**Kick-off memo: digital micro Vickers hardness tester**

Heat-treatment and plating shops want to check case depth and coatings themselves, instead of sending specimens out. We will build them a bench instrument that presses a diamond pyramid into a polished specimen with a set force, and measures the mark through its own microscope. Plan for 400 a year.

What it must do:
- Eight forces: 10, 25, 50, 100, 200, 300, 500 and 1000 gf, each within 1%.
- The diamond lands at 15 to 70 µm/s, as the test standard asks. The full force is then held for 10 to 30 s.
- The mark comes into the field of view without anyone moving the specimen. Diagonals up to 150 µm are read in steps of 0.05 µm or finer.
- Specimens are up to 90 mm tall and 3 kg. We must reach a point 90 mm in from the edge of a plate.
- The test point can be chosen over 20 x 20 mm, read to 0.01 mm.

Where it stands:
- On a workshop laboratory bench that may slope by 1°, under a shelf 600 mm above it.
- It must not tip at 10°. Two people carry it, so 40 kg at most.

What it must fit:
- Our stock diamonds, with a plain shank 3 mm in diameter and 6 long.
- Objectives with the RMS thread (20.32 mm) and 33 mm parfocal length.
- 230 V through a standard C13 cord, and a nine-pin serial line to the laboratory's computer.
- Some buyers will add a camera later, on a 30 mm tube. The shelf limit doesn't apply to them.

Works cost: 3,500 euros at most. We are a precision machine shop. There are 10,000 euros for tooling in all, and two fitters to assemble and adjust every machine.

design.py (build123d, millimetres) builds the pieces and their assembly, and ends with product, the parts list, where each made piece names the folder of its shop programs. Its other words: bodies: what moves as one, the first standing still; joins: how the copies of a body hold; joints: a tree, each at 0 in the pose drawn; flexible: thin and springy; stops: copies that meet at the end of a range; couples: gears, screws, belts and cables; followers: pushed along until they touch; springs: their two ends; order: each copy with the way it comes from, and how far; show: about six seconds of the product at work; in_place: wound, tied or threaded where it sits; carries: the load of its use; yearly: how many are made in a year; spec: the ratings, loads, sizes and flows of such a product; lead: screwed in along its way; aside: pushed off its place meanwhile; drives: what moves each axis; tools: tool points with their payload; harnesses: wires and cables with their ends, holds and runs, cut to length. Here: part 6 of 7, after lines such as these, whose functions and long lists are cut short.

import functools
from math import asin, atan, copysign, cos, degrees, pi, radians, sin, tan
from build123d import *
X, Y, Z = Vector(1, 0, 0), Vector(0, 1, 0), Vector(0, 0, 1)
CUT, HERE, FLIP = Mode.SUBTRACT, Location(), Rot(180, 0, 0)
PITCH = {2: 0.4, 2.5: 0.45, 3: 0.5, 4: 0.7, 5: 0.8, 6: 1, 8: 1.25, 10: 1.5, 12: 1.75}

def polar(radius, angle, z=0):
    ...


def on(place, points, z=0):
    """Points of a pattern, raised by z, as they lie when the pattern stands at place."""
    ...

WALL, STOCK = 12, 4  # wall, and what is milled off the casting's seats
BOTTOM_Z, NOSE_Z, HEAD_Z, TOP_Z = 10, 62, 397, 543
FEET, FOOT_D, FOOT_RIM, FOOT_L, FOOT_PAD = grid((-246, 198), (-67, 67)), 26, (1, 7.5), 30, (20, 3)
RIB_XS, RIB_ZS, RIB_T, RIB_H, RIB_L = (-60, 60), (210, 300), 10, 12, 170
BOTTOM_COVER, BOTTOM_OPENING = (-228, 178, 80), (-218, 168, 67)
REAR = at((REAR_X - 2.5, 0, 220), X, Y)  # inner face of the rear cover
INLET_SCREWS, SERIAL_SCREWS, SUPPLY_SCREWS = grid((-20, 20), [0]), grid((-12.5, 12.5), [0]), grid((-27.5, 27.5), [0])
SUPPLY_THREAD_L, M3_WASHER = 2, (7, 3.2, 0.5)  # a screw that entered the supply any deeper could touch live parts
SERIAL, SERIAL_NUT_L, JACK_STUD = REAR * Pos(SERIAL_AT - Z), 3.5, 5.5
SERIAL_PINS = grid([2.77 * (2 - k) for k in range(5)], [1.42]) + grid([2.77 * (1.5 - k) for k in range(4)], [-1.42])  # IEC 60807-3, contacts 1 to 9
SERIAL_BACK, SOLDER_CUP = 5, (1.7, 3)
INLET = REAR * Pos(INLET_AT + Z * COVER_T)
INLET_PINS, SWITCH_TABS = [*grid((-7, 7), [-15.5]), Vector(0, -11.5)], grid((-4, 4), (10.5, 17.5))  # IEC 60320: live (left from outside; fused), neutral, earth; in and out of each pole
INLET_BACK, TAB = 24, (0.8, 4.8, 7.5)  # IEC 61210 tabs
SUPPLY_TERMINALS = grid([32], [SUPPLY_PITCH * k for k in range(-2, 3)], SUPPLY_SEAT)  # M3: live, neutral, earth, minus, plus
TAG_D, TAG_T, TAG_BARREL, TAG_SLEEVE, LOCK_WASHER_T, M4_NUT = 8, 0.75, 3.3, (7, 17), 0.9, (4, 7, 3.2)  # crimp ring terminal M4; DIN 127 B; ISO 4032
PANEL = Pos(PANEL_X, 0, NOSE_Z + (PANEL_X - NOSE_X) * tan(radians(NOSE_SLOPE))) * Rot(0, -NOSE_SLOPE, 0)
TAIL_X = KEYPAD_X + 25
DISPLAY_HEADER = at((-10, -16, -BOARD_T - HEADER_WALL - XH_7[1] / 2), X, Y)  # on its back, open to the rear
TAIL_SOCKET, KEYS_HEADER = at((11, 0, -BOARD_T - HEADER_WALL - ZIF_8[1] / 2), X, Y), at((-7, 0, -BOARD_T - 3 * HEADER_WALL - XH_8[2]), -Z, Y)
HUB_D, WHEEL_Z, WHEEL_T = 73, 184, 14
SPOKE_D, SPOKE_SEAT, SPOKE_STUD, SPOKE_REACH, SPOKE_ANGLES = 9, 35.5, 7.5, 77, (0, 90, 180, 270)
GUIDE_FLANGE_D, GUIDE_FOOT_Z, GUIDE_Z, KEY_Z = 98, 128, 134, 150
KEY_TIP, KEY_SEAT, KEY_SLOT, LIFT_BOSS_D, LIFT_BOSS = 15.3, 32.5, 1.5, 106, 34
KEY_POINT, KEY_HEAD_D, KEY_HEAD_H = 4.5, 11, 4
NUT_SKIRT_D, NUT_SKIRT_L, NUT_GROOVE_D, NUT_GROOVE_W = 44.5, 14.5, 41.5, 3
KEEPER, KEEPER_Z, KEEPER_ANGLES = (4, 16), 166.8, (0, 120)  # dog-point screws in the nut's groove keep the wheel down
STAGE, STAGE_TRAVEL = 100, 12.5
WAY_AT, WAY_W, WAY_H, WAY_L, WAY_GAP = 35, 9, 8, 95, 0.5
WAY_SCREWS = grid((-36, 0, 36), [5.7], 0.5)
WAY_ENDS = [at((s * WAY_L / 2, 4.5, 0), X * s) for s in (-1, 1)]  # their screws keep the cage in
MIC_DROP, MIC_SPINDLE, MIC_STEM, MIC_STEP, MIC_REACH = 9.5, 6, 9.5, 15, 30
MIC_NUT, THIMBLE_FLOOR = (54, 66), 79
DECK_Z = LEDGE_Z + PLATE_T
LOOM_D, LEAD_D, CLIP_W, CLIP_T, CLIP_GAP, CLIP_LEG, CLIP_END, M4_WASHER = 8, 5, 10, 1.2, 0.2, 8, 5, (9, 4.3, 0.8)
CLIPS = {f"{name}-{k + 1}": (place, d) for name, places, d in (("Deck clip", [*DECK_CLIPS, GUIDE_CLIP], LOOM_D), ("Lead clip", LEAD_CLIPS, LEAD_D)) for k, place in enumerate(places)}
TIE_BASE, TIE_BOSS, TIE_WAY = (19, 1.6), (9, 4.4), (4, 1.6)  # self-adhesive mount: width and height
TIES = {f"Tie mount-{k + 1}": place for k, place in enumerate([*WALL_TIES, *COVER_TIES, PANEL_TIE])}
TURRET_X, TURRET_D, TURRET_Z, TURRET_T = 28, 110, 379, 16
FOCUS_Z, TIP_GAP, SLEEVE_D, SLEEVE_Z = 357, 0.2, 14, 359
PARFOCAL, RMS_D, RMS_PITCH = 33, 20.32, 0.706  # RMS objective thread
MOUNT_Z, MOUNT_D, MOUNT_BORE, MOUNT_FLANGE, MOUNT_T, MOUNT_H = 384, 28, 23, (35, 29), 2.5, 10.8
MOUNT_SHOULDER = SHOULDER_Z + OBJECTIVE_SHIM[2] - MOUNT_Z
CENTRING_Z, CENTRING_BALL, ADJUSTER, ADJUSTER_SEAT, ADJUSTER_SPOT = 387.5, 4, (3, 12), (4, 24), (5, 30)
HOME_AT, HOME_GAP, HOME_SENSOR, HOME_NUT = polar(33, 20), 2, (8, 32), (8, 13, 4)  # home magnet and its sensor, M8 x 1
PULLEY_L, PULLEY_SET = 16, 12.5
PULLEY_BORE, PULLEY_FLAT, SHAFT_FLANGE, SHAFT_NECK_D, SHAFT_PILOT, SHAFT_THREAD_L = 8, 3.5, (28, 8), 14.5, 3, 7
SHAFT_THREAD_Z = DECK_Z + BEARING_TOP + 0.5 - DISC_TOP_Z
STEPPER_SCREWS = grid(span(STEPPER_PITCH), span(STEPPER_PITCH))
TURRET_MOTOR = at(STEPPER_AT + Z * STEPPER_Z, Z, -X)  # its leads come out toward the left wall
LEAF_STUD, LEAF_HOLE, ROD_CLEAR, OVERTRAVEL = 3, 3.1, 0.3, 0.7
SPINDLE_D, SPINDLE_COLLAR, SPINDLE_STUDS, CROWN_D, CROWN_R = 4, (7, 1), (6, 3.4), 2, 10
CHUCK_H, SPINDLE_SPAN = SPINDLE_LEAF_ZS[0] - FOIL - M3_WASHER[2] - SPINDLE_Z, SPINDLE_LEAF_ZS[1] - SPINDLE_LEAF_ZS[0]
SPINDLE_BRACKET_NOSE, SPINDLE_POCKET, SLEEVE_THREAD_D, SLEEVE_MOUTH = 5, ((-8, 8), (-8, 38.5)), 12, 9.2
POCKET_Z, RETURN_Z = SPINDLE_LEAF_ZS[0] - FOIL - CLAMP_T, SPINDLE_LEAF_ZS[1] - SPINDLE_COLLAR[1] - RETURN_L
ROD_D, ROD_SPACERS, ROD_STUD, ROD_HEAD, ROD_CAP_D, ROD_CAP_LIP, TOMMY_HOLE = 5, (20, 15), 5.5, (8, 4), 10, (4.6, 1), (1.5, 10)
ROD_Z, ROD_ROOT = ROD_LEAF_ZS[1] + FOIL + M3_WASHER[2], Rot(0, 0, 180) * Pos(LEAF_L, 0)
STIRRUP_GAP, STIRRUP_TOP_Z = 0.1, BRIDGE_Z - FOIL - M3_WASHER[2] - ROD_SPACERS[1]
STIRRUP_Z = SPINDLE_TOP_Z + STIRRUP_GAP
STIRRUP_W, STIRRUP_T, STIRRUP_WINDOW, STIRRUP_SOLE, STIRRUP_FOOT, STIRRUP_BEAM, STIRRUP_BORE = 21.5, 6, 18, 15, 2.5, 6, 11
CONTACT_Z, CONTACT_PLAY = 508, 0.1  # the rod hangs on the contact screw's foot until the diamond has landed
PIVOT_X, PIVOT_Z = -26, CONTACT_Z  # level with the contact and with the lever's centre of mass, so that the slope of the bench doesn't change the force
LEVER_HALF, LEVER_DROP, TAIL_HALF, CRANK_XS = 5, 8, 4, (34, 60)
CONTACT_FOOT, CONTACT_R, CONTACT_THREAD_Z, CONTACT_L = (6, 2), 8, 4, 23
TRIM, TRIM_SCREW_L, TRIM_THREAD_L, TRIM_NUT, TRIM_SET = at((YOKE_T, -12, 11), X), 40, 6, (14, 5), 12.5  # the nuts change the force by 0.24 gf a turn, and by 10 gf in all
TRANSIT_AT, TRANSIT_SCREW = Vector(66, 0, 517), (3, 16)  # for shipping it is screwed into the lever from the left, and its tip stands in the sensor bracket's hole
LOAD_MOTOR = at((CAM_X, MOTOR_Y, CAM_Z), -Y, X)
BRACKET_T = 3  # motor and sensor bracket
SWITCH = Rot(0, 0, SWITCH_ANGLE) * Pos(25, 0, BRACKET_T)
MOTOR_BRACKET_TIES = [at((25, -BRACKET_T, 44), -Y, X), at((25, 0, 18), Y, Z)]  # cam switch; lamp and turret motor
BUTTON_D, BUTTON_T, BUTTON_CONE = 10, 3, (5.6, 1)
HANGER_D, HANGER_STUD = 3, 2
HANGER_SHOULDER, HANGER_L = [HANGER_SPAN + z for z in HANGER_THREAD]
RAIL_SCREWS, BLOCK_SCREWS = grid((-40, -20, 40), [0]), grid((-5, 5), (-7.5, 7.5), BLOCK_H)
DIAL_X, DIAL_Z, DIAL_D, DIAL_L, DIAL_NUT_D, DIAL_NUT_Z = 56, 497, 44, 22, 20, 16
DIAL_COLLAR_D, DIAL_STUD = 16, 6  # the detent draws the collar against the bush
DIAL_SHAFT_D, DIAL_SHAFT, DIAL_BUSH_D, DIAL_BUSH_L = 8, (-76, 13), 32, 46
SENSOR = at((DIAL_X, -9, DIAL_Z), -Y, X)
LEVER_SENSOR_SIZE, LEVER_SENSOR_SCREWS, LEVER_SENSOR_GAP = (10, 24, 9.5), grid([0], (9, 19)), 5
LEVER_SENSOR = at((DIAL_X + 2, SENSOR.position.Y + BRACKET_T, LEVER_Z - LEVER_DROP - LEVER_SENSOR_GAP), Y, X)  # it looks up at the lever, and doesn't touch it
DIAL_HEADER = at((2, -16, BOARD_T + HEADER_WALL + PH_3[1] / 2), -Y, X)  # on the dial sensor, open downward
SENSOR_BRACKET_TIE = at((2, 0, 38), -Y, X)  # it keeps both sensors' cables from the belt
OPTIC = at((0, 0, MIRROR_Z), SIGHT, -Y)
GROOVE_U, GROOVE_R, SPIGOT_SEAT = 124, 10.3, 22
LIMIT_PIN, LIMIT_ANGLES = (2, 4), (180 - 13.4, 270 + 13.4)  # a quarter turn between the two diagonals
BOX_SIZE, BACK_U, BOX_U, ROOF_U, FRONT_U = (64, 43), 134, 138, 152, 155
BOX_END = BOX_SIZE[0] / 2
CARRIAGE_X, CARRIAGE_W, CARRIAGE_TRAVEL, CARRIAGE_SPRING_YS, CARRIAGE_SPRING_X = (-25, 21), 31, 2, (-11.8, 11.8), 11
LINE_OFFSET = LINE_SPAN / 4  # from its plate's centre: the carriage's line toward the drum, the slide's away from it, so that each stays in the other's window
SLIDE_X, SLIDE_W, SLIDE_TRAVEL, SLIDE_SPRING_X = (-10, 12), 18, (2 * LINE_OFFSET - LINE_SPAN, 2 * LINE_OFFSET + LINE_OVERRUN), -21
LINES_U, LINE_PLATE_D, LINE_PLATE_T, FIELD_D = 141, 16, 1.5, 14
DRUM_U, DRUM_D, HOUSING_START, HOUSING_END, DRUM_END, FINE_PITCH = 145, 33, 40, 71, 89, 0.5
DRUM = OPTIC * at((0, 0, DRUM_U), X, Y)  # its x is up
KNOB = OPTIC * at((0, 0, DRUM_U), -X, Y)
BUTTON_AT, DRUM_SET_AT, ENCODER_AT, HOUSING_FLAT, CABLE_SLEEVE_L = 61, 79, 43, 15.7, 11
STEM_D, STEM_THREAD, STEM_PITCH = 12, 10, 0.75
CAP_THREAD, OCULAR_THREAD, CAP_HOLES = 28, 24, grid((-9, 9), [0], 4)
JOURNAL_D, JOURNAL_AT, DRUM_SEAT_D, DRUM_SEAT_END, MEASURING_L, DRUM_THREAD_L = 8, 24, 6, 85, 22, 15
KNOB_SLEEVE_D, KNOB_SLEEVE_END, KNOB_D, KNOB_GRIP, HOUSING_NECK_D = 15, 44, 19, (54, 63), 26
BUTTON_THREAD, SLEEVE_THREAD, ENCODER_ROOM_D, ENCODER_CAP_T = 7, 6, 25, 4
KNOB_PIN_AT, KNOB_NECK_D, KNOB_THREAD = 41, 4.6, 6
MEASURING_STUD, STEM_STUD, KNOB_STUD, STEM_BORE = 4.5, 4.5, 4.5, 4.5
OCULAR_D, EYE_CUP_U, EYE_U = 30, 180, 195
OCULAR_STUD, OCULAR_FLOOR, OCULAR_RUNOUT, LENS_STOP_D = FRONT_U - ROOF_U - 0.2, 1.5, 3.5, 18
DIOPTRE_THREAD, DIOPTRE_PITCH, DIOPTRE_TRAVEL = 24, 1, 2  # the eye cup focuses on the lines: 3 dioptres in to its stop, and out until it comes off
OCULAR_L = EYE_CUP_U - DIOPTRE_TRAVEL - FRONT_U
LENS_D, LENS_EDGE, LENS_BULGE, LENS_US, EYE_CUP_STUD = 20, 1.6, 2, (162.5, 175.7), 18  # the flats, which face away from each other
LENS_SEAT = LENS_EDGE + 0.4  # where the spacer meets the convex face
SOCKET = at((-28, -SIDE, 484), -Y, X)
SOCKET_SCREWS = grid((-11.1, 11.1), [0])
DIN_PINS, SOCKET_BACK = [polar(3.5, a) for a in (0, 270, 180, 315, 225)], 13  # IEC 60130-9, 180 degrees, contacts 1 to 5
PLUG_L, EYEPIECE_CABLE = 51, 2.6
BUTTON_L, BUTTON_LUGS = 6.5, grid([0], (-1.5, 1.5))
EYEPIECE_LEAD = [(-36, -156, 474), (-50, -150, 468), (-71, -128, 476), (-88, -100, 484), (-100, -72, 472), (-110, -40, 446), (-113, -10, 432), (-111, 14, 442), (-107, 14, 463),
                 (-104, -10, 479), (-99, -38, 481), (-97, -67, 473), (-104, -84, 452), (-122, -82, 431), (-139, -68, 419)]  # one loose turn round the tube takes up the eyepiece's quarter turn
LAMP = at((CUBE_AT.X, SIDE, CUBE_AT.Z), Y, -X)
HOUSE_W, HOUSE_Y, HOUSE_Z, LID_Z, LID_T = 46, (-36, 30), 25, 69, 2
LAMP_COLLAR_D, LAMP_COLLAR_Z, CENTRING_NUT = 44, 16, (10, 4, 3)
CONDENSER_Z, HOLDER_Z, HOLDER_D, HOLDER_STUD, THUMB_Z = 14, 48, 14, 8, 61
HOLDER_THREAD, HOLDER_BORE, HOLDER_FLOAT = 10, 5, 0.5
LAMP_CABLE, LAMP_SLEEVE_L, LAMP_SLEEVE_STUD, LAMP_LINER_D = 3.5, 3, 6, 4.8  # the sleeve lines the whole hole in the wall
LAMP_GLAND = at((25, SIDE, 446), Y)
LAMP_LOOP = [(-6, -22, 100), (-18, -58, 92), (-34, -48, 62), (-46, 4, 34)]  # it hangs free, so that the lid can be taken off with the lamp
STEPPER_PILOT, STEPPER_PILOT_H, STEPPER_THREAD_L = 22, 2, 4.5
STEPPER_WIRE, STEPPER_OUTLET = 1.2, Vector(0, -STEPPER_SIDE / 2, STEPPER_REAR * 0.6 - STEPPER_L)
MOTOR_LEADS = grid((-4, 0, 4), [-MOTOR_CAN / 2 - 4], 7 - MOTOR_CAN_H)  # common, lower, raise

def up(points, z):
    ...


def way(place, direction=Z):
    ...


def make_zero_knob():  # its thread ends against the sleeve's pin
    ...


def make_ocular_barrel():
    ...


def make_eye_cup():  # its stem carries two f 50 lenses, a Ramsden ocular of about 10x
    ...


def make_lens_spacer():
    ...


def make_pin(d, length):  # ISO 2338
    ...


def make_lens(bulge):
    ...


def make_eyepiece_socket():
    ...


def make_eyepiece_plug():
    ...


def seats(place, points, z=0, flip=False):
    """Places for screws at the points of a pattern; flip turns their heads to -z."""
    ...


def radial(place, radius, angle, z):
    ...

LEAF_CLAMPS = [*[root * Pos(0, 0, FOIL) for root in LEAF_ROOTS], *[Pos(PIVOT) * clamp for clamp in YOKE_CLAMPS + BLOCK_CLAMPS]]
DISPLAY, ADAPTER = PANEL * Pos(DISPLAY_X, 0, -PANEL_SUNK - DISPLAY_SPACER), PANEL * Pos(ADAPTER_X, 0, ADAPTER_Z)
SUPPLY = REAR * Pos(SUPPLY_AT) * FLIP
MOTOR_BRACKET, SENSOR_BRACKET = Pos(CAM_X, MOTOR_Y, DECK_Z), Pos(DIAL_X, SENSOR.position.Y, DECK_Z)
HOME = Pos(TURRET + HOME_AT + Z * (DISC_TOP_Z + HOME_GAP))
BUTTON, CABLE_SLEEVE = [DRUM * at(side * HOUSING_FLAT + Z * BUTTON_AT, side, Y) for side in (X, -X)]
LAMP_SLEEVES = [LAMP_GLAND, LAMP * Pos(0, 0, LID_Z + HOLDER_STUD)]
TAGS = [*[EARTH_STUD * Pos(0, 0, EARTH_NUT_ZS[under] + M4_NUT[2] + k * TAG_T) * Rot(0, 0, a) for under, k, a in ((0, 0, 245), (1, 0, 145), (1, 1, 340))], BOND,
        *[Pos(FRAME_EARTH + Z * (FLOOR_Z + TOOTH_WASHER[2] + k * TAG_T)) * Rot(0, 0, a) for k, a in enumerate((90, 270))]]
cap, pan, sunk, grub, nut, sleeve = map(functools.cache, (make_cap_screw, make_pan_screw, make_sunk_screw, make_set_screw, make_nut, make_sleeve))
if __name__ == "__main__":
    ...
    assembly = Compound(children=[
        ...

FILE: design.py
        KNOB * make_zero_knob(),  # Zero knob-1
        *[radial(OPTIC, FIELD_D / 2 + 0.4, a, GROOVE_U) * make_pin(*LIMIT_PIN) for a in LIMIT_ANGLES],  # Limit pin
        radial(KNOB, KNOB_NECK_D / 2 + 0.1, 180, KNOB_PIN_AT) * make_pin(*LIMIT_PIN),  # Limit pin-3
        OPTIC * Pos(0, 0, FRONT_U) * make_ocular_barrel(),  # Ocular barrel-1
        OPTIC * Pos(0, 0, LENS_US[0] + LENS_SEAT) * make_lens_spacer(),  # Lens spacer-1
        *[OPTIC * p * make_lens(LENS_BULGE) for p in (Pos(0, 0, LENS_US[0]), Pos(0, 0, LENS_US[1]) * FLIP)],  # Ocular lens
        OPTIC * Pos(0, 0, EYE_CUP_U) * make_eye_cup(),  # Eye cup-1
        SOCKET * make_eyepiece_socket(),  # Eyepiece socket-1
        *[p * pan(2.5, 6) for p in seats(SOCKET, SOCKET_SCREWS, 1)],  # Socket screw
        SOCKET * make_eyepiece_plug(),  # Eyepiece plug-1
    ])


def made(name, material, finish, *threads):
    return {name: {"folder": name.lower().replace(" ", "_"), "material": material, "finish": finish, **({"threads": list(threads)} if threads else {})}}


def leaf_spring(name):
    return {name: {**made(name, "stainless spring steel 301", "stainless steel")[name], "flexible": True}}


def bought(name, what, material, finish, grams, *threads):
    return {name: {"bought": what, "material": material, "finish": finish, "grams": grams, **({"threads": list(threads)} if threads else {})}}


def standard(sizes, finish):
    return {name: {"bought": size, "finish": finish} for name, size in sizes.items()}


def thread(male, d, start, end, pitch=None):
    start, end = [tuple(p) if isinstance(p, (tuple, Vector)) else (0, 0, p) for p in (start, end)]
    return {"male": male, "d": d, "pitch": pitch or PITCH[d], "from": start, "to": end}


male, female = functools.partial(thread, True), functools.partial(thread, False)


def copies(name, first, last=None):
    """copies("Pin", 3) is Pin-1 to Pin-3; copies("Pin", 3, 5) is Pin-3 to Pin-5."""
    return [f"{name}-{k}" for k in (range(first, last + 1) if last else range(1, first + 1))]


def one(*names):
    return [f"{name}-1" for name in names]


def put(what, source=None, travel=20):
    return {"put": [what] if isinstance(what, str) else what, **({} if source is None else {"from": source, "travel": travel})}


def lead(what, *path):
    return {"put": [what] if isinstance(what, str) else what, "path": list(path)}


def group(name, *steps):
    return {"group": name, "steps": list(steps)}


def clamped(k):
    """The steps that fit Leaf clamp-k and its two screws."""
    side = way(LEAF_CLAMPS[k - 1])
    return put(f"Leaf clamp-{k}", side), put(copies("Leaf screw", 2 * k - 3, 2 * k - 2), side)


def way_out(place):
    """From a side wall of the frame, out through the nearest opening."""
    x, _, z = place.position
    return way(place) * 40, *([Z * (REAR.position.Z - z), X * 100] if x > BOTTOM_OPENING[1] else [Z * 130] if z > DECK_Z else [Z * -130])


def joint(name, kind, base, moves, origin, axis, limits=None, **more):
    return {"name": name, "type": kind, "on": base, "moves": moves, "at": origin, "axis": axis, **({"range": list(limits)} if limits else {}), **more}


def spot(place, x, y, z):
    return (place * Pos(x, y, z)).position


# Wiring

def header(ref, **more):
    return {"board": "Control board-1", "ref": ref, **more}


def wire_end(copy, by, place, point=(0, 0, 0), out=Z, row=X, **more):
    return {"on": copy, "by": by, "at": spot(place, *point), "out": way(place, out), "row": way(place, row), **more}


def terminals(copy, by, place, names, points, out=Z, **more):
    """Single wire ends, one at each point."""
    return wire_end(copy, by, place, sum(points, Vector()) / len(points), out, pins=dict(zip(names, on(place, points))), **more)


def inlet_tab(point):
    return wire_end("Mains inlet-1", "spade 4.8", INLET, point + Z * SPADE_Z, -Z, Y)


def earth_tag(k, screw, **more):
    return wire_end(screw, "ring M4", TAGS[k - 1], (TAG_SLEEVE[1], 0, TAG_BARREL / 2), X, Z, drawn=f"Earth tag-{k}", **more)


def clipped(copy):
    place, d = CLIPS[copy]
    return {"by": copy, "at": spot(place, 0, 0, d / 2 + CLIP_T), "along": way(place, Y)}


def tied(copy, d, place=None):
    """A tie round a bundle of diameter d, on a tie mount or on the bridge at place."""
    place = place or TIES[copy] * Pos(0, 0, TIE_BOSS[1])
    return {"tie": copy, "at": spot(place, 0, 0, d / 2), "along": way(place, Y)}


def gripped(copy, place, z, **more):
    return {"by": copy, "at": spot(place, 0, 0, z), "along": way(place), **more}


def breakout(point, along, place=HERE, **more):
    return {"at": spot(place, *point), "along": way(place, Vector(along).normalized()), **more}


def covered(cover, *via):
    return {"via": list(via), "cover": cover}


def dressed(*via, cover=None):
    return {"via": list(via), "dressed": True, **({"cover": cover} if cover else {})}


def cable(kind, d, start, end, nets, colours, amps, far_pins=None):
    """Its cores take the pins in turn."""
    near_pins = [str(k + 1) for k in range(len(nets))]
    return {"kind": kind, "d": d, "from": start, "to": end, "cores": [[*core, amps] for core in zip(nets, near_pins, far_pins or near_pins, colours)]}


# Wires, plugs and ways inside the frame
EARTH_WIRE, MAINS_WIRES = "1 mm2 green-yellow", {"L": "0.75 mm2 brown", "N": "0.75 mm2 blue"}
SENSOR_CABLE, SOCKET_CABLE, DISPLAY_CABLE = 2.8, 4.7, 5.2
ACROSS = {"earth": 2.6, "three wires": 2.2, "stepper": 2.4, "load motor": 4.4, "lamp and stepper": 6.4, "keys": 4, "panel": 8.8}  # the bundles, where they are tied
AMPS = {"mains": 0.15, "load motor": 0.02, "12 V": 2.1, "stepper": 1.3, "lamp": 0.17, "display": 0.1, "eyepiece": 0.035, "sensor": 0.015, "serial": 0.01, "key": 0.001}
CORE_COLOURS, SENSOR_COLOURS = ("white", "brown", "green", "yellow", "grey", "pink", "blue", "red"), ("brown", "black", "blue")  # DIN 47100; IEC 60947-5-2
EYEPIECE_NETS, DIN_ORDER = ("+5V", "READ", "ENCODER_B", "ENCODER_A", "GND"), "45312"
DISPLAY_NETS = ("GND", "+5V", "SCK", "MOSI", "LCD_CS", "LCD_CD", "LCD_RESET")
WINDINGS = {"WIND_A2": "green", "WIND_A1": "black", "WIND_B2": "blue", "WIND_B1": "red"}
SERIAL_LINES = (("GND", 5, "black"), ("LINE_IN", 3, "white"), ("LINE_OUT", 2, "orange"))  # TIA-574 as on a modem, for a straight cable to a computer
LOAD_LINES = (("N", "common", "blue"), ("L_LOWER", "lower", "brown"), ("L_RAISE", "raise", "black"))
SPADE_Z = -INLET_BACK - 1

HARNESSES = [
    # On the rear cover, wired on the bench. Live passes the fuse, and both poles the switch; the receptacles are fully insulated.
    *[{"name": f"Inlet link {net}", "after": "Inlet nut-2",
       "ends": {"inlet": inlet_tab(INLET_PINS[k]), "switch": inlet_tab(SWITCH_TABS[2 * k])},
       "runs": [["inlet", 45, "switch"]],
       "wires": [[net, "inlet.1", "switch.1", wire, AMPS["mains"]]]} for k, (net, wire) in enumerate(MAINS_WIRES.items())],
    {"name": "Mains", "after": "Board screw-4",  # each wire has its own fork; two lie back to back under a terminal's plate
     "ends": {"switch": terminals("Mains inlet-1", "spade 4.8", INLET, "LN", up(SWITCH_TABS[1::2], SPADE_Z), -Z, row=Y),
              "supply": terminals("Power supply-1", "fork M3", SUPPLY, "LN", SUPPLY_TERMINALS[:2], X, row=Z),
              "board": header("J13", keyed="a red three-way housing with its middle way empty")},
     "runs": [covered("sleeve", "switch", 95, *on(REAR, [(29, -68, -55), (46, -36, -46)]), "supply", 85, *on(REAR, [(51, -12, -40), (45, 12, -54)]), "board")],
     "wires": [*[[net, f"switch.{net}", f"supply.{net}", wire, AMPS["mains"]] for net, wire in MAINS_WIRES.items()],
               *[[net, f"supply.{net}", f"board.{k + 1}", wire, AMPS["load motor"]] for k, (net, wire) in enumerate(MAINS_WIRES.items())]]},
    {"name": "12 V", "after": "Board screw-4",
     "ends": {"supply": terminals("Power supply-1", "fork M3", SUPPLY, ("minus", "plus"), SUPPLY_TERMINALS[3:], X, row=Z), "board": header("J1")},
     "runs": [dressed("supply", 100, *on(REAR, [(51, -48, -28), (26, -44, -37), (16, -4, -38)]), "board", cover="twisted")],
     "wires": [["+12V", "supply.plus", "board.1", "AWG20 red", AMPS["12 V"]], ["GND", "supply.minus", "board.2", "AWG20 black", AMPS["12 V"]]]},
    {"name": "Serial", "after": "Board screw-4",
     "ends": {"socket": terminals("Serial socket-1", "solder", SERIAL, "235", up([SERIAL_PINS[k - 1] for k in (2, 3, 5)], -SERIAL_BACK - SOLDER_CUP[1]), -Z), "board": header("J10")},
     "holds": {"low": tied("Tie mount-10", ACROSS["three wires"]), "high": tied("Tie mount-11", ACROSS["three wires"])},
     "runs": [covered("twisted", "socket", 50, spot(REAR, -42, -108, -20), "low", 66, "high", 55, spot(REAR, -46, 12, -28), "board")],
     "wires": [[net, f"board.{k + 1}", f"socket.{pin}", f"AWG26 {colour}", AMPS["serial"]] for k, (net, pin, colour) in enumerate(SERIAL_LINES)]},

    # Protective earth. The cover's lead has more slack than the load motor's leads, so that it is pulled last.
    {"name": "Inlet earth", "after": "Earth tag-1",
     "ends": {"inlet": inlet_tab(INLET_PINS[2]), "stud": earth_tag(1, "Earth stud-1")},
     "runs": [["inlet", 95, *on(REAR, [(18, -116, -56), (2, -118, -35)]), "stud"]],
     "wires": [["PE", "inlet.1", "stud.1", EARTH_WIRE]]},
    {"name": "Supply earth", "after": "Earth tag-2",
     "ends": {"stud": earth_tag(2, "Earth stud-1"), "supply": wire_end("Power supply-1", "ring M3", SUPPLY, SUPPLY_TERMINALS[2], X, Z, after="Supply screw-2")},
     "runs": [dressed("stud", 91, *on(REAR, [(15, -68, -8), (50, -68, -6), (55, -46, -8)]), "supply")],
     "wires": [["PE", "stud.1", "supply.1", EARTH_WIRE]]},
    {"name": "Cover earth", "after": "Earth tag-5",
     "ends": {"frame": earth_tag(5, "Earth screw-2"), "stud": earth_tag(3, "Earth stud-1")},
     "runs": [["frame", 260, (170, 20, 35), (135, 20, 70), (165, -10, 105), (230, -40, 122), "stud"]],
     "wires": [["PE", "frame.1", "stud.1", EARTH_WIRE]]},
    {"name": "Head earth", "after": "Earth tag-6",
     "ends": {"frame": earth_tag(6, "Earth screw-2"), "plate": earth_tag(4, "Earth screw-1", after="Earth screw-1")},
     "holds": {name: tied(f"Tie mount-{k + 1}", ACROSS["earth"]) for k, name in enumerate(("low", "middle", "high"))},
     "runs": [dressed("frame", 99, (195, -64, 48), "low", 147, (220, -64, RIB_ZS[0]), "middle", 112, (220, -64, RIB_ZS[1]), "high", 71, (218, -60, 408), "plate")],
     "wires": [["PE", "frame.1", "plate.1", EARTH_WIRE]]},

    # From the head, three looms go down the column apart: mains on the left, 12 V beside it, signals on the right. Each has a loop that lets the rear cover be drawn back.
    {"name": "Load motor", "after": "Socket screw-2",
     "ends": {"motor": terminals("Load motor outlet-1", "lead", LOAD_MOTOR, [pin for _, pin, _ in LOAD_LINES], MOTOR_LEADS, -Y),
              "board": header("J14", by="pluggable 7.5 3")},  # GMSTB 2,5/3-ST, with ferrules
     "holds": {"clip": clipped("Lead clip-3"), "wall": tied("Tie mount-9", ACROSS["load motor"])},
     "runs": [covered("sleeve", "motor", 80, (150, 55, 445), "clip", 110, (212, 73, 400), "wall", 150, (205, 60, 312), (180, 50, 288), (200, 46, 268), "board")],
     "wires": [[net, f"board.{k + 1}", f"motor.{pin}", f"AWG20 {colour}", AMPS["load motor"]] for k, (net, pin, colour) in enumerate(LOAD_LINES)]},

    {"name": "Lamp and turret motor", "after": "Socket screw-2",  # the lamp's cable is threaded outward, pushed through the holder, soldered and drawn back
     "ends": {"lamp": wire_end("Lamp-1", "solder", LAMP, Z * HOLDER_Z, pitch=2),
              "motor": wire_end("Turret motor case-1", "lead", TURRET_MOTOR, STEPPER_OUTLET, -Y, pitch=STEPPER_WIRE), "dimmer": header("J12"), "driver": header("J11")},
     "holds": {"holder": gripped("Lamp sleeve-2", LAMP_SLEEVES[1], 0, after="Lamp sleeve-2"), "gland": gripped("Lamp sleeve-1", LAMP_GLAND, (LAMP_SLEEVE_L - WALL) / 2),
               "lamp tie": tied("Tie mount-7", LAMP_CABLE), "motor tie": tied("Tie mount-8", ACROSS["stepper"]),
               "bracket": tied("Motor bracket-1", ACROSS["lamp and stepper"], MOTOR_BRACKET * MOTOR_BRACKET_TIES[1]), "fan": breakout((200, 27, 330), X)},
     "runs": [["lamp", 28, "holder", 190, *on(LAMP, LAMP_LOOP), "gland", 68, (38, 65, 458), "lamp tie", 128, (112, 60, 456), (145, 35, 440), "bracket"],
              covered("twisted", "motor", 50, (78, 75, 430), "motor tie", 92, (140, 45, 435), "bracket"),
              covered("spiral", "bracket", 150, (205, 28, 412), (188, 28, 382), (174, 27, 352), "fan"), ["fan", 52, "dimmer"], covered("twisted", "fan", 53, "driver")],
     "wires": [[net, f"driver.{k + 1}", f"motor.{k + 1}", f"AWG26 {colour}", AMPS["stepper"]] for k, (net, colour) in enumerate(WINDINGS.items())],
     "cables": [cable("2x0.25 cable", LAMP_CABLE, "dimmer", "lamp", ("+12V", "LAMP"), ("red", "black"), AMPS["lamp"])]},
    {"name": "Sensors", "after": "Socket screw-2",  # it lies on the head plate, under the belt and far from the lever; each screen is joined to GND at the board only
     "ends": {"home": wire_end("Home sensor-1", "lead", HOME, Z * HOME_SENSOR[1], pitch=0.8),
              "cam": wire_end("Cam switch-1", "lead", LOAD_MOTOR * SWITCH, (3.5, 0, 4), X, Y, pitch=1.2),
              "lever": wire_end("Lever sensor-1", "lead", LEVER_SENSOR, (0, LEVER_SENSOR_SIZE[1], LEVER_SENSOR_SIZE[2] / 2), Y, pitch=0.8),
              "dial": wire_end("Dial sensor-1", "JST PH 3", SENSOR * DIAL_HEADER, after="Lever sensor screw-2"),
              "socket": terminals("Eyepiece socket-1", "solder", SOCKET, "12345", up(DIN_PINS, -SOCKET_BACK - SOLDER_CUP[1]), -Z),
              "cores": breakout((0, -8, TIE_BOSS[1] + SOCKET_CABLE / 2), Y, TIES["Tie mount-4"], by="strip"),
              **{f"J{k}": header(f"J{k}", keyed="a marker sleeve with the header's number") for k in range(3, 7)}, "J7": header("J7")},
     "holds": {"lever tie": tied("Sensor bracket-1", SENSOR_CABLE, SENSOR_BRACKET * SENSOR_BRACKET_TIE * Pos(0, 2, -BRACKET_T) * FLIP),
               "dial tie": tied("Sensor bracket-1", SENSOR_CABLE, SENSOR_BRACKET * SENSOR_BRACKET_TIE * Pos(0, -2)),
               "cam tie": tied("Motor bracket-1", ACROSS["three wires"], MOTOR_BRACKET * MOTOR_BRACKET_TIES[0]), "wall": tied("Tie mount-4", SOCKET_CABLE),
               "front": clipped("Lead clip-1"), "seat": clipped("Lead clip-2"), "side": clipped("Deck clip-1"), "rear": clipped("Deck clip-2"),
               "wrap": breakout((219, -8, 391), (-0.1, 0.6, -1)), "fan": breakout((190, -24, 312), (1, -0.4, -0.1))},
     "runs": [["home", 66, (50, 4, 442), (46, -14, 428), "seat"],
              ["lever", 27.5, "lever tie", 64, (53, 3, 435), (46, -10, 422), "seat", 66, (55, -55, 422), "side"],
              ["dial", 26, "dial tie", 86, (60, -25, 432), (68, -50, 426), "side"],
              ["socket", 26, (-28, -67, 476), "cores", 8, "wall", 73, (-16, -72, 428), "front", 73, "side"],
              covered("twisted", "cam", 24, "cam tie"), covered("sleeve", "cam tie", 104, (174, 16, 436), (156, -6, 424), (154, -28, 422), "rear"),
              covered("ties", "side", 87, (138, -52, 422), "rear", 71, (206, -28, 415), "wrap"),
              covered("spiral", "wrap", 130, (202, 9, 364), (176, 10, 344), (170, -8, 322), "fan"),
              *[["fan", length, f"J{k}"] for k, length in ((3, 82), (5, 71), (6, 69), (7, 66))], covered("sleeve", "fan", 75, "J4")],
     "wires": [*[[net, f"J4.{k + 1}", f"cam.{k + 1}", f"AWG26 {SENSOR_COLOURS[k]}", AMPS["sensor"]] for k, net in enumerate(("+5V", "CAM", "GND"))],
               *[[net, f"cores.{k + 1}", f"socket.{DIN_ORDER[k]}", f"0.14 mm2 {CORE_COLOURS[k]}", AMPS["eyepiece"]] for k, net in enumerate(EYEPIECE_NETS)]],
     "cables": [*[cable(kind, SENSOR_CABLE, plug, sensor, ("+5V", sensor.upper(), "GND"), SENSOR_COLOURS, AMPS["sensor"])
                  for kind, plug, sensor in (("3x0.14 cable", "J3", "home"), ("3x0.08 screened cable", "J5", "lever"), ("3x0.08 screened cable", "J6", "dial"))],
                cable("5x0.14 screened cable", SOCKET_CABLE, "J7", "cores", EYEPIECE_NETS, CORE_COLOURS, AMPS["eyepiece"])]},

    # A dab of glue keeps the button's wires from the drum's spindle.
    {"name": "Eyepiece lead", "after": "Cable sleeve-1",
     "ends": {"plug": wire_end("Eyepiece socket-1", "DIN 5", SOCKET, Z * PLUG_L, drawn="Eyepiece plug-1", after="Eyepiece plug-1"),
              "cores": breakout(Z * -2, -Z, CABLE_SLEEVE, by="strip", on="Cable sleeve-1"),
              "encoder": wire_end("Encoder case-1", "solder", DRUM, (0, -8.5, ENCODER_AT + 10), pitch=1.5),
              "button": terminals("Read button-1", "solder", BUTTON, "12", [p + (0.8, 0, -BUTTON_L - 1.2) for p in BUTTON_LUGS], X, row=Y)},
     "holds": {"sleeve": gripped("Cable sleeve-1", CABLE_SLEEVE, 5), "dab": breakout((0, ENCODER_ROOM_D / 2 - 1, BUTTON_AT), X, DRUM, by="glue", on="Encoder housing-1")},
     "runs": [["plug", 450, *EYEPIECE_LEAD, "sleeve", 7, "cores"], ["cores", 23, spot(DRUM, -6, -7, 61), "encoder"], ["cores", 20, spot(DRUM, -7, 7, 61), "dab", 15, "button"]],
     "wires": [[EYEPIECE_NETS[k - 1], f"cores.{k}", end, f"0.05 mm2 {CORE_COLOURS[k - 1]}", AMPS["eyepiece"]]
               for k, end in ((1, "encoder.1"), (3, "encoder.2"), (4, "encoder.3"), (5, "encoder.4"), (2, "button.1"), (5, "button.2"))],
     "cables": [cable("5x0.05 flex cable", EYEPIECE_CABLE, "cores", "plug", EYEPIECE_NETS, CORE_COLOURS, AMPS["eyepiece"], DIN_ORDER)]},

    # The panel's loom is laid through the bottom opening, along the right wall and clear of the lift screw.
    {"name": "Keypad tail", "after": "Adapter screw-2",
     "ends": {"keypad": wire_end("Keypad-1", "lead", PANEL, X * TAIL_X, -Z, Y, pitch=2.54), "adapter": wire_end("Keypad adapter-1", "FFC 8", ADAPTER * TAIL_SOCKET)},
     "runs": [["keypad", 34, spot(PANEL, TAIL_X - 6, 0, -16), "adapter"]],
     "cables": [{"kind": "FFC 8-way 2.54 pitch", "from": "keypad", "to": "adapter", "amps": AMPS["key"]}]},
    {"name": "Panel", "after": "Panel screw-4",
     "ends": {"keypad": wire_end("Keypad adapter-1", "JST XH 8", ADAPTER * KEYS_HEADER), "display": wire_end("Display-1", "JST XH 7", DISPLAY * DISPLAY_HEADER),
              "J8": header("J8"), "J9": header("J9")},
     "holds": {"panel": tied("Tie mount-12", ACROSS["keys"]), "join": breakout((-40, -50, 119), (1, -0.2, 0.15)), "guide": clipped("Deck clip-3"),
               "wall": tied("Tie mount-5", ACROSS["panel"]), "riser": tied("Tie mount-6", ACROSS["panel"]), "fan": breakout((195, -16, 234), (1, 0.1, 0))},
     "runs": [covered("braid", "keypad", 75, spot(PANEL, -42, -20, -32), "panel", 138, spot(PANEL, 30, -46, -34), "join"), ["display", 99, "join"], covered("ties", "join", 41, "guide"),
              covered("spiral", "guide", 114, (RIB_XS[1], -58, 120), "wall", 100, "riser", 138, (172, -62, 190), (162, -38, 220), "fan"),
              ["fan", 59, "J8"], covered("braid", "fan", 59, "J9")],
     "wires": [[f"KEY{k}", f"J9.{k + 1}", f"keypad.{k + 1}", f"AWG26 {colour}", AMPS["key"]] for k, colour in enumerate(CORE_COLOURS)],
     "cables": [cable("7x0.14 screened cable", DISPLAY_CABLE, "J8", "display", DISPLAY_NETS, CORE_COLOURS, AMPS["display"])]},
]

ALU, MILD, FREE, SHEET, BRASS, C45 = "aluminium 6061-T6", "mild steel S235", "free-cutting steel 11SMnPb30", "steel DC01", "brass C360", "steel C45"
NITRIDING, HARD_ALU = "nitriding steel 31CrMoV9", "aluminium 7075-T6"
WHITE, BLACK, BLACKENED, ZINC, GROUND = "#deded8 paint", "black anodised", "blackened steel", "zinc steel", "ground steel"
THRUST, STEPPER = "thrust ball bearing 51109, 45 x 65 x 14", "NEMA stepper motor 17, 42 x 34, D shaft 5, 0.26 N m, four leads 500 long"
GEAR_MOTOR, PLUNGER = "reversible synchronous gear motor 230 V, 1 rpm, 4 W, three leads 500 long, for a 100 nF capacitor, shaft 7 mm", "ball plunger M5 x 12, slot, steel, 6 to 12 N"
SMOOTH_PLUNGER = "smooth ball plunger 5 x 8, stroke 1.3, 12 to 20 N"
MICROMETER, MINI_RAIL = "micrometer head 25 mm, 0.01, stem 9.5", "profile rail and carriage miniature 9, standard, 95 long, 1.86 kN"
ENCODER, LCD = "optical encoder 22 mm, hollow shaft 8, 100 lines, 5 V", "graphic LCD module 192 x 64 dots, 98 x 60, 5 V, with a JST XH side header"
TAG = "crimp ring terminal M4, red, 0.5-1.5 mm2"
BALL_WAY = "linear ball way 95 long, two V-groove rails 9 x 8 and a cage with 7 balls of 4"
WEIGHTS = [f"Weight {letter}" for letter in "ABCDEF"]
UPWARD, RIGHT, PANEL_UP = way(OPTIC, Y), -Y, way(PANEL)

product = {
    "name": "Digital micro Vickers hardness tester",
    "yearly": 400,
    "pieces": {
        **made("Frame", "aluminium A356", WHITE),
        **made("Foot", FREE, ZINC, male(10, BOTTOM_Z, FOOT_L)),
        **made("Top cover", SHEET, "#b4b6b6 paint"),
        **made("Bottom cover", SHEET, WHITE),
        **made("Rear cover", SHEET, WHITE),
        **made("Port cap", "acetal (POM)", "black plastic"),
        **made("Panel", ALU, WHITE),
        **made("Control board", "FR4", "green plastic"),
        **made("Lift guide", C45, BLACKENED, female(8, (0, NUT_SKIRT_D / 2, KEY_Z - GUIDE_Z), (0, KEY_SEAT, KEY_Z - GUIDE_Z))),
        **made("Guide key", C45, BLACKENED, male(8, KEY_POINT, KEY_SEAT - KEY_TIP)),
        **made("Lift screw", C45, GROUND),
        **made("Guide bush", "bronze CuSn12", "bronze"),
        **made("Bush shim", SHEET, "steel"),
        **made("Lift nut", "bronze CuSn12", "bronze"),
        **made("Handwheel", FREE, BLACKENED, *[female(6, polar(SPOKE_SEAT, a, WHEEL_T / 2), polar(SPOKE_SEAT - SPOKE_STUD - 1, a, WHEEL_T / 2)) for a in SPOKE_ANGLES]),
        **made("Spoke", FREE, "chrome", male(6, -SPOKE_STUD, 0)),
        **made("Stage spigot", FREE, BLACKENED),
        **made("Stage base", C45, BLACKENED),
        **made("Stage middle", C45, BLACKENED),
        **made("Stage top", C45, BLACKENED),
        **made("Micrometer bracket", ALU, BLACK),
        **made("Stage spring", "spring steel", "steel"),
        **made("Head plate", MILD, ZINC),
        **made("Turret seat", ALU, "aluminium"),
        **made("Bearing cap", SHEET, ZINC),
        **made("Outer spacer", FREE, "steel"),
        **made("Inner spacer", FREE, "steel"),
        **made("Turret shaft", C45, BLACKENED, male(10, SHAFT_THREAD_Z, SHAFT_THREAD_Z + SHAFT_THREAD_L, 0.75)),
        **made("Turret disc", ALU, BLACK, female(SLEEVE_THREAD_D, (-TURRET_X, 0, 0), (-TURRET_X, 0, POCKET_Z - TURRET_Z), FINE_PITCH)),
        **made("Objective mount", BRASS, "brass", female(RMS_D, MOUNT_SHOULDER, MOUNT_H, RMS_PITCH)),
        **made("Index plate", NITRIDING, BLACKENED),
        **made("Detent post", ALU, "aluminium"),
        **made("Detent arm", ALU, "aluminium"),
        **leaf_spring("Detent spring"),
        **made("Stepper bracket", SHEET, ZINC),
        **made("Spindle sleeve", "stainless steel 303", "stainless steel", male(SLEEVE_THREAD_D, TURRET_Z - SLEEVE_Z, POCKET_Z - SLEEVE_Z, FINE_PITCH)),
        **made("Spindle bracket", ALU, "aluminium"),
        **made("Spindle", "stainless steel 303", "stainless steel", male(LEAF_STUD, M3_WASHER[2] - SPINDLE_STUDS[0], M3_WASHER[2]),
               male(LEAF_STUD, SPINDLE_SPAN, SPINDLE_SPAN + SPINDLE_STUDS[1])),
        **made("Indenter holder", "stainless steel 303", "stainless steel", female(LEAF_STUD, CHUCK_H - SPINDLE_STUDS[0], CHUCK_H)),
        **made("Pressure cap", HARD_ALU, BLACK),
        **made("Return spring", "spring steel", "steel"),
        **leaf_spring("Guide leaf"),
        **leaf_spring("Pivot strip"),
        **made("Leaf clamp", SHEET, ZINC),
        **made("Stirrup", ALU, BLACK, female(LEAF_STUD, STIRRUP_TOP_Z - STIRRUP_Z - STIRRUP_BEAM, STIRRUP_TOP_Z - STIRRUP_Z)),
        **made("Push rod", HARD_ALU, BLACK, male(LEAF_STUD, STIRRUP_TOP_Z - ROD_STUD - ROD_Z, STIRRUP_TOP_Z + 2 - ROD_Z),
               male(ROD_HEAD[0], CONTACT_Z - ROD_HEAD[1] - ROD_Z, CONTACT_Z - ROD_Z, FINE_PITCH)),
        **made("Rod cap", HARD_ALU, "aluminium", female(ROD_HEAD[0], -ROD_HEAD[1], FINE_PITCH, FINE_PITCH)),
        **made("Pillar", FREE, BLACKENED),
        **made("Lever bracket", ALU, "aluminium"),
        **made("Pivot block", ALU, "aluminium"),
        **made("Lever yoke", ALU, "aluminium"),
        **made("Lever", HARD_ALU, "aluminium", female(4, (-PIVOT_X, 0, -LEVER_HALF), (-PIVOT_X, 0, LEVER_HALF))),
        **made("Knife edge", "tool steel O1", GROUND),
        **made("Contact screw", C45, BLACKENED, male(4, CONTACT_THREAD_Z, CONTACT_L)),
        **made("Balance mass", BRASS, "brass"),
        **made("Trim nut", BRASS, "brass", female(3, 0, TRIM_NUT[1])),
        **made("Load cam", NITRIDING, BLACKENED),
        **made("Motor bracket", SHEET, ZINC),
        **{name: made(name, BRASS, "brass")[name] for name in WEIGHTS},
        **made("Weight rod", ALU, "aluminium", male(HANGER_STUD, 0, BUTTON_T), male(HANGER_STUD, HANGER_SHOULDER, HANGER_L)),
        **made("Rod button", ALU, "aluminium", female(HANGER_STUD, -BUTTON_CONE[1], BUTTON_T)),
        **made("Weight cup", ALU, "aluminium"),
        **made("Cup lid", ALU, "aluminium"),
        **made("Carrier plate", ALU, "aluminium"),
        **made("Rail post", ALU, "aluminium"),
        **made("Dial", ALU, BLACK),
        **made("Dial bush", BRASS, "brass"),
        **made("Dial shaft", "stainless steel 303", BLACKENED, male(DIAL_STUD, DIAL_SHAFT[1], DIAL_L)),
        **made("Dial nut", FREE, BLACKENED, female(DIAL_STUD, 0, DIAL_L - DIAL_NUT_Z)),
        **made("Selector cam", NITRIDING, BLACKENED),
        **made("Sensor bracket", SHEET, ZINC),
        **made("Optics block", ALU, BLACK),
        **made("Lamp tube", ALU, BLACK),
        **made("Aperture stop", ALU, BLACK),
        **made("Lamp collar", ALU, BLACK),
        **made("Lamp house", ALU, BLACK),
        **made("Lamp lid", "aluminium 5052-H32", BLACK),
        **made("Lamp holder", ALU, "aluminium", male(HOLDER_THREAD, LID_Z - HOLDER_Z, LID_Z - HOLDER_Z + HOLDER_STUD, 1)),
        **made("Eyepiece tube", BRASS, "chrome"),
        **made("Eyepiece spigot", ALU, BLACK),
        **made("Eyepiece back", ALU, BLACK),
        **made("Eyepiece box", ALU, BLACK, female(OCULAR_THREAD, ROOF_U - BOX_U, FRONT_U - BOX_U, FINE_PITCH),
               female(STEM_THREAD, (-BOX_END, 0, DRUM_U - BOX_U), (CARRIAGE_X[0] - CARRIAGE_TRAVEL, 0, DRUM_U - BOX_U), STEM_PITCH)),
        **made("Line carriage", BRASS, "brass", female(STEM_THREAD, (SLIDE_X[1] + SLIDE_TRAVEL[1], 0, DRUM_U - LINES_U), (CARRIAGE_X[1], 0, DRUM_U - LINES_U), STEM_PITCH)),
        **made("Line slide", "stainless steel 303", "stainless steel", female(3, (FIELD_D / 2, 0, DRUM_U - LINES_U), (SLIDE_X[1], 0, DRUM_U - LINES_U))),
        **made("Carriage spring", "spring steel", "steel"),
        **made("Slide spring", "spring steel", "steel"),
        **made("Measuring screw", "stainless steel 303", "stainless steel", male(3, -MEASURING_STUD, 0), male(4, 2, MEASURING_L, FINE_PITCH)),
        **made("Encoder housing", ALU, BLACK, male(STEM_THREAD, CARRIAGE_X[1] - STEM_STUD, CARRIAGE_X[1], STEM_PITCH), female(CAP_THREAD, HOUSING_END - 3, HOUSING_END, FINE_PITCH)),
        **made("Encoder cap", "stainless steel 303", "stainless steel", male(CAP_THREAD, 1, ENCODER_CAP_T, FINE_PITCH)),
        **made("Drum spindle", BRASS, "brass", female(4, JOURNAL_AT, JOURNAL_AT + DRUM_THREAD_L, FINE_PITCH)),
        **made("Drum", ALU, BLACK),
        **made("Knob sleeve", ALU, BLACK, male(STEM_THREAD, BOX_END - KNOB_STUD, BOX_END, STEM_PITCH), female(KNOB_THREAD, BOX_END - KNOB_STUD, KNOB_SLEEVE_END, FINE_PITCH)),
        **made("Zero knob", FREE, BLACKENED, male(KNOB_THREAD, -CARRIAGE_X[0], KNOB_PIN_AT - CARRIAGE_TRAVEL, FINE_PITCH)),
        **made("Ocular barrel", ALU, BLACK, male(OCULAR_THREAD, -OCULAR_STUD, 0, FINE_PITCH), female(DIOPTRE_THREAD, OCULAR_RUNOUT, OCULAR_L, DIOPTRE_PITCH)),
        **made("Eye cup", ALU, BLACK, male(DIOPTRE_THREAD, -EYE_CUP_STUD, 0, DIOPTRE_PITCH)),
        **made("Lens spacer", ALU, BLACK),

        **bought("Keypad", "membrane keypad, 13 keys, 113 x 70, self-adhesive, tail of 8 ways", "PET", "#5d6166 plastic", 8),
        **bought("Keypad adapter", "flat cable adapter board, 8 ways, ZIF 2.54 to JST XH, 48 x 24", "FR4", "green plastic", 4),
        **bought("Display", LCD, "FR4", "black paint", 65),
        **bought("Display glass", LCD, "glass", "#0b1238 plastic", 5),
        **bought("Display spacer", "spacer sleeve 2.7 x 5 x 3", "PA6", "white plastic", 0.1),
        **bought("Mains inlet", "IEC appliance inlet with switch and fuse 1 A, C14, screwed", "PA6", "black plastic", 30),
        **bought("Serial socket", "D-sub socket, 9 pins, solder cups, M3 threads in its flange", "steel", ZINC, 7, *[female(3, p + Z, p - Z * SERIAL_NUT_L) for p in SERIAL_SCREWS]),
        **bought("Jack screw", "D-sub jack screw M3 x 5.5, hexagon 4.5", "brass", "nickel", 0.7, male(3, -JACK_STUD, 0)),
        **bought("Power supply", "enclosed power supply 12 V 25 W, 2.1 A, 78 x 51 x 28", "aluminium", "aluminium", 170, *[female(3, p, p + Z * SUPPLY_THREAD_L) for p in SUPPLY_SCREWS]),
        **bought("Earth tag", TAG, "copper, tinned", "tin", 0.56),
        **bought("Tag sleeve", TAG, "pvc", "red plastic", 0.08),
        **bought("Lock washer", "spring lock washer M4, DIN 127 B, 4.1 x 7.6 x 0.9", ZINC, ZINC, 0.19),
        **bought("Tooth washer", "serrated lock washer M4, DIN 6798 A, 4.3 x 8", ZINC, ZINC, 0.14),
        **bought("Tie mount", "self-adhesive cable tie mount, four-way, nylon, 19 x 19", "pa6", "white plastic", 0.8),
        **bought("Deck clip", "nylon P-clip 8 mm, 10 wide, M4, black", "pa6", "black plastic", 0.75),
        **bought("Lead clip", "nylon P-clip 5 mm, 10 wide, M4, black", "pa6", "black plastic", 0.6),
        **bought("Thrust housing washer", THRUST, "bearing steel 100Cr6", GROUND, 51.8),
        **bought("Thrust balls", THRUST, "bearing steel 100Cr6", "bright steel", 35),
        **bought("Thrust shaft washer", THRUST, "bearing steel 100Cr6", GROUND, 53.2),
        **bought("Way rail", BALL_WAY, "bearing steel 100Cr6", GROUND, 44, *[female(3, end.position, spot(end, 0, 0, -5.5)) for end in WAY_ENDS]),
        **bought("Gib rail", BALL_WAY, "bearing steel 100Cr6", GROUND, 44, *[female(3, end.position, spot(end, 0, 0, -5.5)) for end in WAY_ENDS],
                 *[female(2.5, p, (p.X, p.Y, -WAY_H / 2)) for p in WAY_SCREWS]),
        **bought("Keeper screw", "dog-point set screw M4 x 16, ISO 4028", "steel", BLACKENED, 1.1, male(KEEPER[0], 0.7 * KEEPER[0] - KEEPER[1], 0)),
        **bought("Way cage", BALL_WAY, "bearing steel 100Cr6", "steel", 3),
        **bought("Micrometer sleeve", MICROMETER, "steel", "satin chrome", 35, female(MIC_SPINDLE, *MIC_NUT, FINE_PITCH)),
        **bought("Micrometer thimble", MICROMETER, "steel", "satin chrome", 60, male(MIC_SPINDLE, MIC_NUT[0] - STAGE_TRAVEL - 1, THIMBLE_FLOOR, FINE_PITCH)),
        **bought("Turret shim", "shim ring 12 x 16 x 1", "steel", "steel", 0.7),
        **bought("Plunger body", PLUNGER, "mild steel", BLACKENED, 1.4, male(5, -12, 0)),
        **bought("Plunger ball", PLUNGER, "hardened steel", "steel", 0.11),
        **bought("Home sensor", "Hall proximity sensor M8 x 1, 5 V, with 1 m lead", "brass", "nickel", 12, male(HOME_SENSOR[0], 0, HOME_SENSOR[1], 1)),
        **bought("Objective shim", "parfocal shim ring 20.5 x 22 x 0.3", "brass", "brass", 0.13),
        # The lines lie about 8 short of the objectives' image distance, so each magnification is about 5% under its name and is calibrated on a glass scale
        **bought("Objective 40x", "microscope objective 40x, RMS thread, tube 190, no cover glass", "brass", "chrome", 60, male(RMS_D, 0, 4.5, RMS_PITCH)),
        **bought("Objective 10x", "microscope objective 10x, RMS thread, tube 190, no cover glass", "brass", "chrome", 50, male(RMS_D, 0, 4.5, RMS_PITCH)),
        **bought("Turret motor case", STEPPER, "die-cast aluminium", "aluminium", 53.2, *[female(3, p, p - Z * STEPPER_THREAD_L) for p in STEPPER_SCREWS]),
        **bought("Turret motor stator", STEPPER, "laminated steel", "black paint", 162.6),
        **bought("Turret motor shaft", STEPPER, "stainless steel 303", GROUND, 4.1),
        **bought("Turret pulley", "timing pulley GT2, 60 teeth, 6 mm belt, bore 8", "aluminium", "aluminium", 35, female(3, (4, 0, PULLEY_SET), (12.5, 0, PULLEY_SET))),
        **bought("Motor pulley", "timing pulley GT2, 20 teeth, 6 mm belt, bore 5", "aluminium", "aluminium", 6, female(3, (2.5, 0, PULLEY_SET), (8, 0, PULLEY_SET))),
        "Belt": {"bought": "timing belt round-tooth 2 mm, 6 wide, endless, 200 long, 100 teeth", "material": "rubber", "finish": "black rubber", "grams": 1.5, "flexible": True},
        **bought("Mount screw", "set screw M3 x 12 with ball end, hexagon socket", "steel", BLACKENED, 0.5, male(ADJUSTER[0], 1, ADJUSTER[1])),
        **bought("Mount plunger body", SMOOTH_PLUNGER, "stainless steel", "stainless steel", 0.6),
        **bought("Mount plunger ball", SMOOTH_PLUNGER, "hardened steel", "steel", 0.26),

        **bought("Indenter", "Vickers diamond indenter 136 degrees, plain shank 3 x 6", "stainless steel", "stainless steel", 2.2),
        **bought("Rod spacer", "spacer sleeve 3.1 x 5 x 20", "aluminium", "aluminium", 0.65),
        **bought("Stirrup spacer", "spacer sleeve 3.1 x 5 x 15", "aluminium", "aluminium", 0.49),
        **bought("Transit screw", "knurled thumb screw M3 x 16", "steel", "nickel", 4, male(TRANSIT_SCREW[0], -TRANSIT_SCREW[1], 0)),
        **bought("Friction ring", "O-ring 20 x 1.5, NBR 70", "rubber NBR", "black rubber", 0.15),
        **bought("Roller shim", "shim ring 3 x 5 x 1", "steel", "steel", 0.1),
        **bought("Load motor case", GEAR_MOTOR, "zinc steel", ZINC, 84),
        **bought("Load motor outlet", GEAR_MOTOR, "pa6", "white plastic", 1.5),
        **bought("Load motor shaft", GEAR_MOTOR, "steel", "steel", 6.5),
        **bought("Cam switch", "slotted optical switch, 3 mm gap, 5 V, three leads 500 long", "PC", "black plastic", 2),
        **bought("Lever sensor", "reflective optical distance sensor, 2 to 6 mm, analogue output, 5 V, with 1 m screened lead", "PC", "black plastic", 3),
        **bought("Carrier rail", MINI_RAIL, "bearing steel 100Cr6", GROUND, 36),
        **bought("Carrier block", MINI_RAIL, "bearing steel 100Cr6", GROUND, 16, *[female(3, p, p - Z * 3) for p in BLOCK_SCREWS]),
        **bought("Dial magnet", "disc magnet 6 x 3, magnetised across its diameter", "NdFeB", "nickel", 0.64),
        **bought("Dial sensor", "magnetic angle sensor module, 5 V, with a JST PH side header", "FR4", "green plastic", 2),
        **bought("Fold mirror", "front-surface mirror 15 x 20 x 2", "glass", "chrome", 1.5),
        **bought("Camera splitter", "plate beam splitter 20 x 24 x 1", "glass", "clear", 1.2),
        **bought("Splitter cube", "beam splitter cube 15 mm", "glass", "clear", 8.5),
        **bought("Condenser", "singlet lens 20 mm, plano-convex, f 30 mm, glass", "glass", "clear", 2.8),
        **bought("Green filter", "green glass filter 12.5 x 2, 550 nm", "glass", "clear", 0.6),
        **bought("Ocular lens", "singlet lens 20 mm, plano-convex, f 50 mm, glass", "glass", "clear", 2.1),
        **bought("Line plate", f"glass reticle 16 x 1.5, one chromium line {LINE_OFFSET:g} off centre", "glass", "clear", 0.8),
        **bought("Lamp", "LED lamp module 12 V 2 W, on a 14 mm board", "aluminium", "white plastic", 1.5),
        **bought("Lamp nut", "knurled ring nut M10 x 1, 15 x 6", "brass", "nickel", 5, female(HOLDER_THREAD, 0, 6, 1)),
        **bought("Centring screw", "knurled thumb screw M4 x 25", "steel", "nickel", 6, male(4, -25, 0)),
        **bought("Centring nut", "knurled lock nut M4, 10 x 3", "brass", "nickel", 1.7, female(CENTRING_NUT[1], 0, CENTRING_NUT[2])),
        **bought("Friction screw", "knurled thumb screw M3 x 6, flat point", "steel", "nickel", 2.5, male(3, -6, 0)),
        **bought("Lamp sleeve", "strain relief sleeve M6, for 3.5 mm cable", "PA6", "black plastic", 0.4, male(SLEEVE_THREAD, -LAMP_SLEEVE_STUD, 0)),
        **bought("Encoder case", ENCODER, "PC", "black plastic", 5),
        **bought("Encoder rotor", ENCODER, "aluminium", "aluminium", 2),
        **bought("Read button", "miniature push button M7, 5 V", "brass", "black paint", 4, male(BUTTON_THREAD, -6, 0, 0.75)),
        **bought("Cable sleeve", "strain relief sleeve M6, for 2.6 mm cable", "PA6", "dark grey plastic", 0.6, male(SLEEVE_THREAD, -3, 0, 0.75)),
        **bought("Eyepiece socket", "DIN panel socket, 5 pins", "steel", "nickel", 8),
        **bought("Eyepiece plug", "DIN cable plug, 5 pins", "PVC", "#2b2b2e plastic", 12),
        **standard({"Top screw": "ISO7380 M4x10", "Cover screw": "ISO7045 M4x8", "Display screw": "ISO7045 M2.5x10", "Inlet screw": "ISO10642 M3x8", "Inlet nut": "ISO4032 M3",
                    "Socket screw": "ISO7045 M2.5x6", "Earth stud": "STUD M4x18", "Earth nut": "ISO4032 M4", "Earth screw": "ISO7045 M4x8", "Clip screw": "ISO7045 M4x8",
                    "Supply screw": "ISO7045 M3x4", "Standoff": "STANDOFF M3x10", "Board screw": "ISO7045 M3x6", "Stepper screw": "ISO7045 M3x6", "Motor screw": "ISO7045 M4x10",
                    "Motor nut": "ISO4032 M4", "Supply washer": "ISO7089 M3", "Clip washer": "ISO7089 M4", "Lever sensor screw": "ISO7045 M3x12", "Rod nut": "ISO4032 M2",
                    "Sensor screw": "ISO7045 M3x5", "Lock nut": "ISO4032 M4", "Trim screw": "ROD M3x40", "Trim lock nut": "ISO4032 M3", "Spindle nut": "ISO4032 M3", "Leaf washer": "ISO7089 M3",
                    "Bearing cap screw": "ISO7045 M3x8", "Turret nut": "ISO4035 M10x0.75", "Home sensor nut": "ISO4035 M8x1", "Tube screw": "ISO4762 M2.5x16", "Adapter screw": "ISO7045 M2.5x6"}, ZINC),
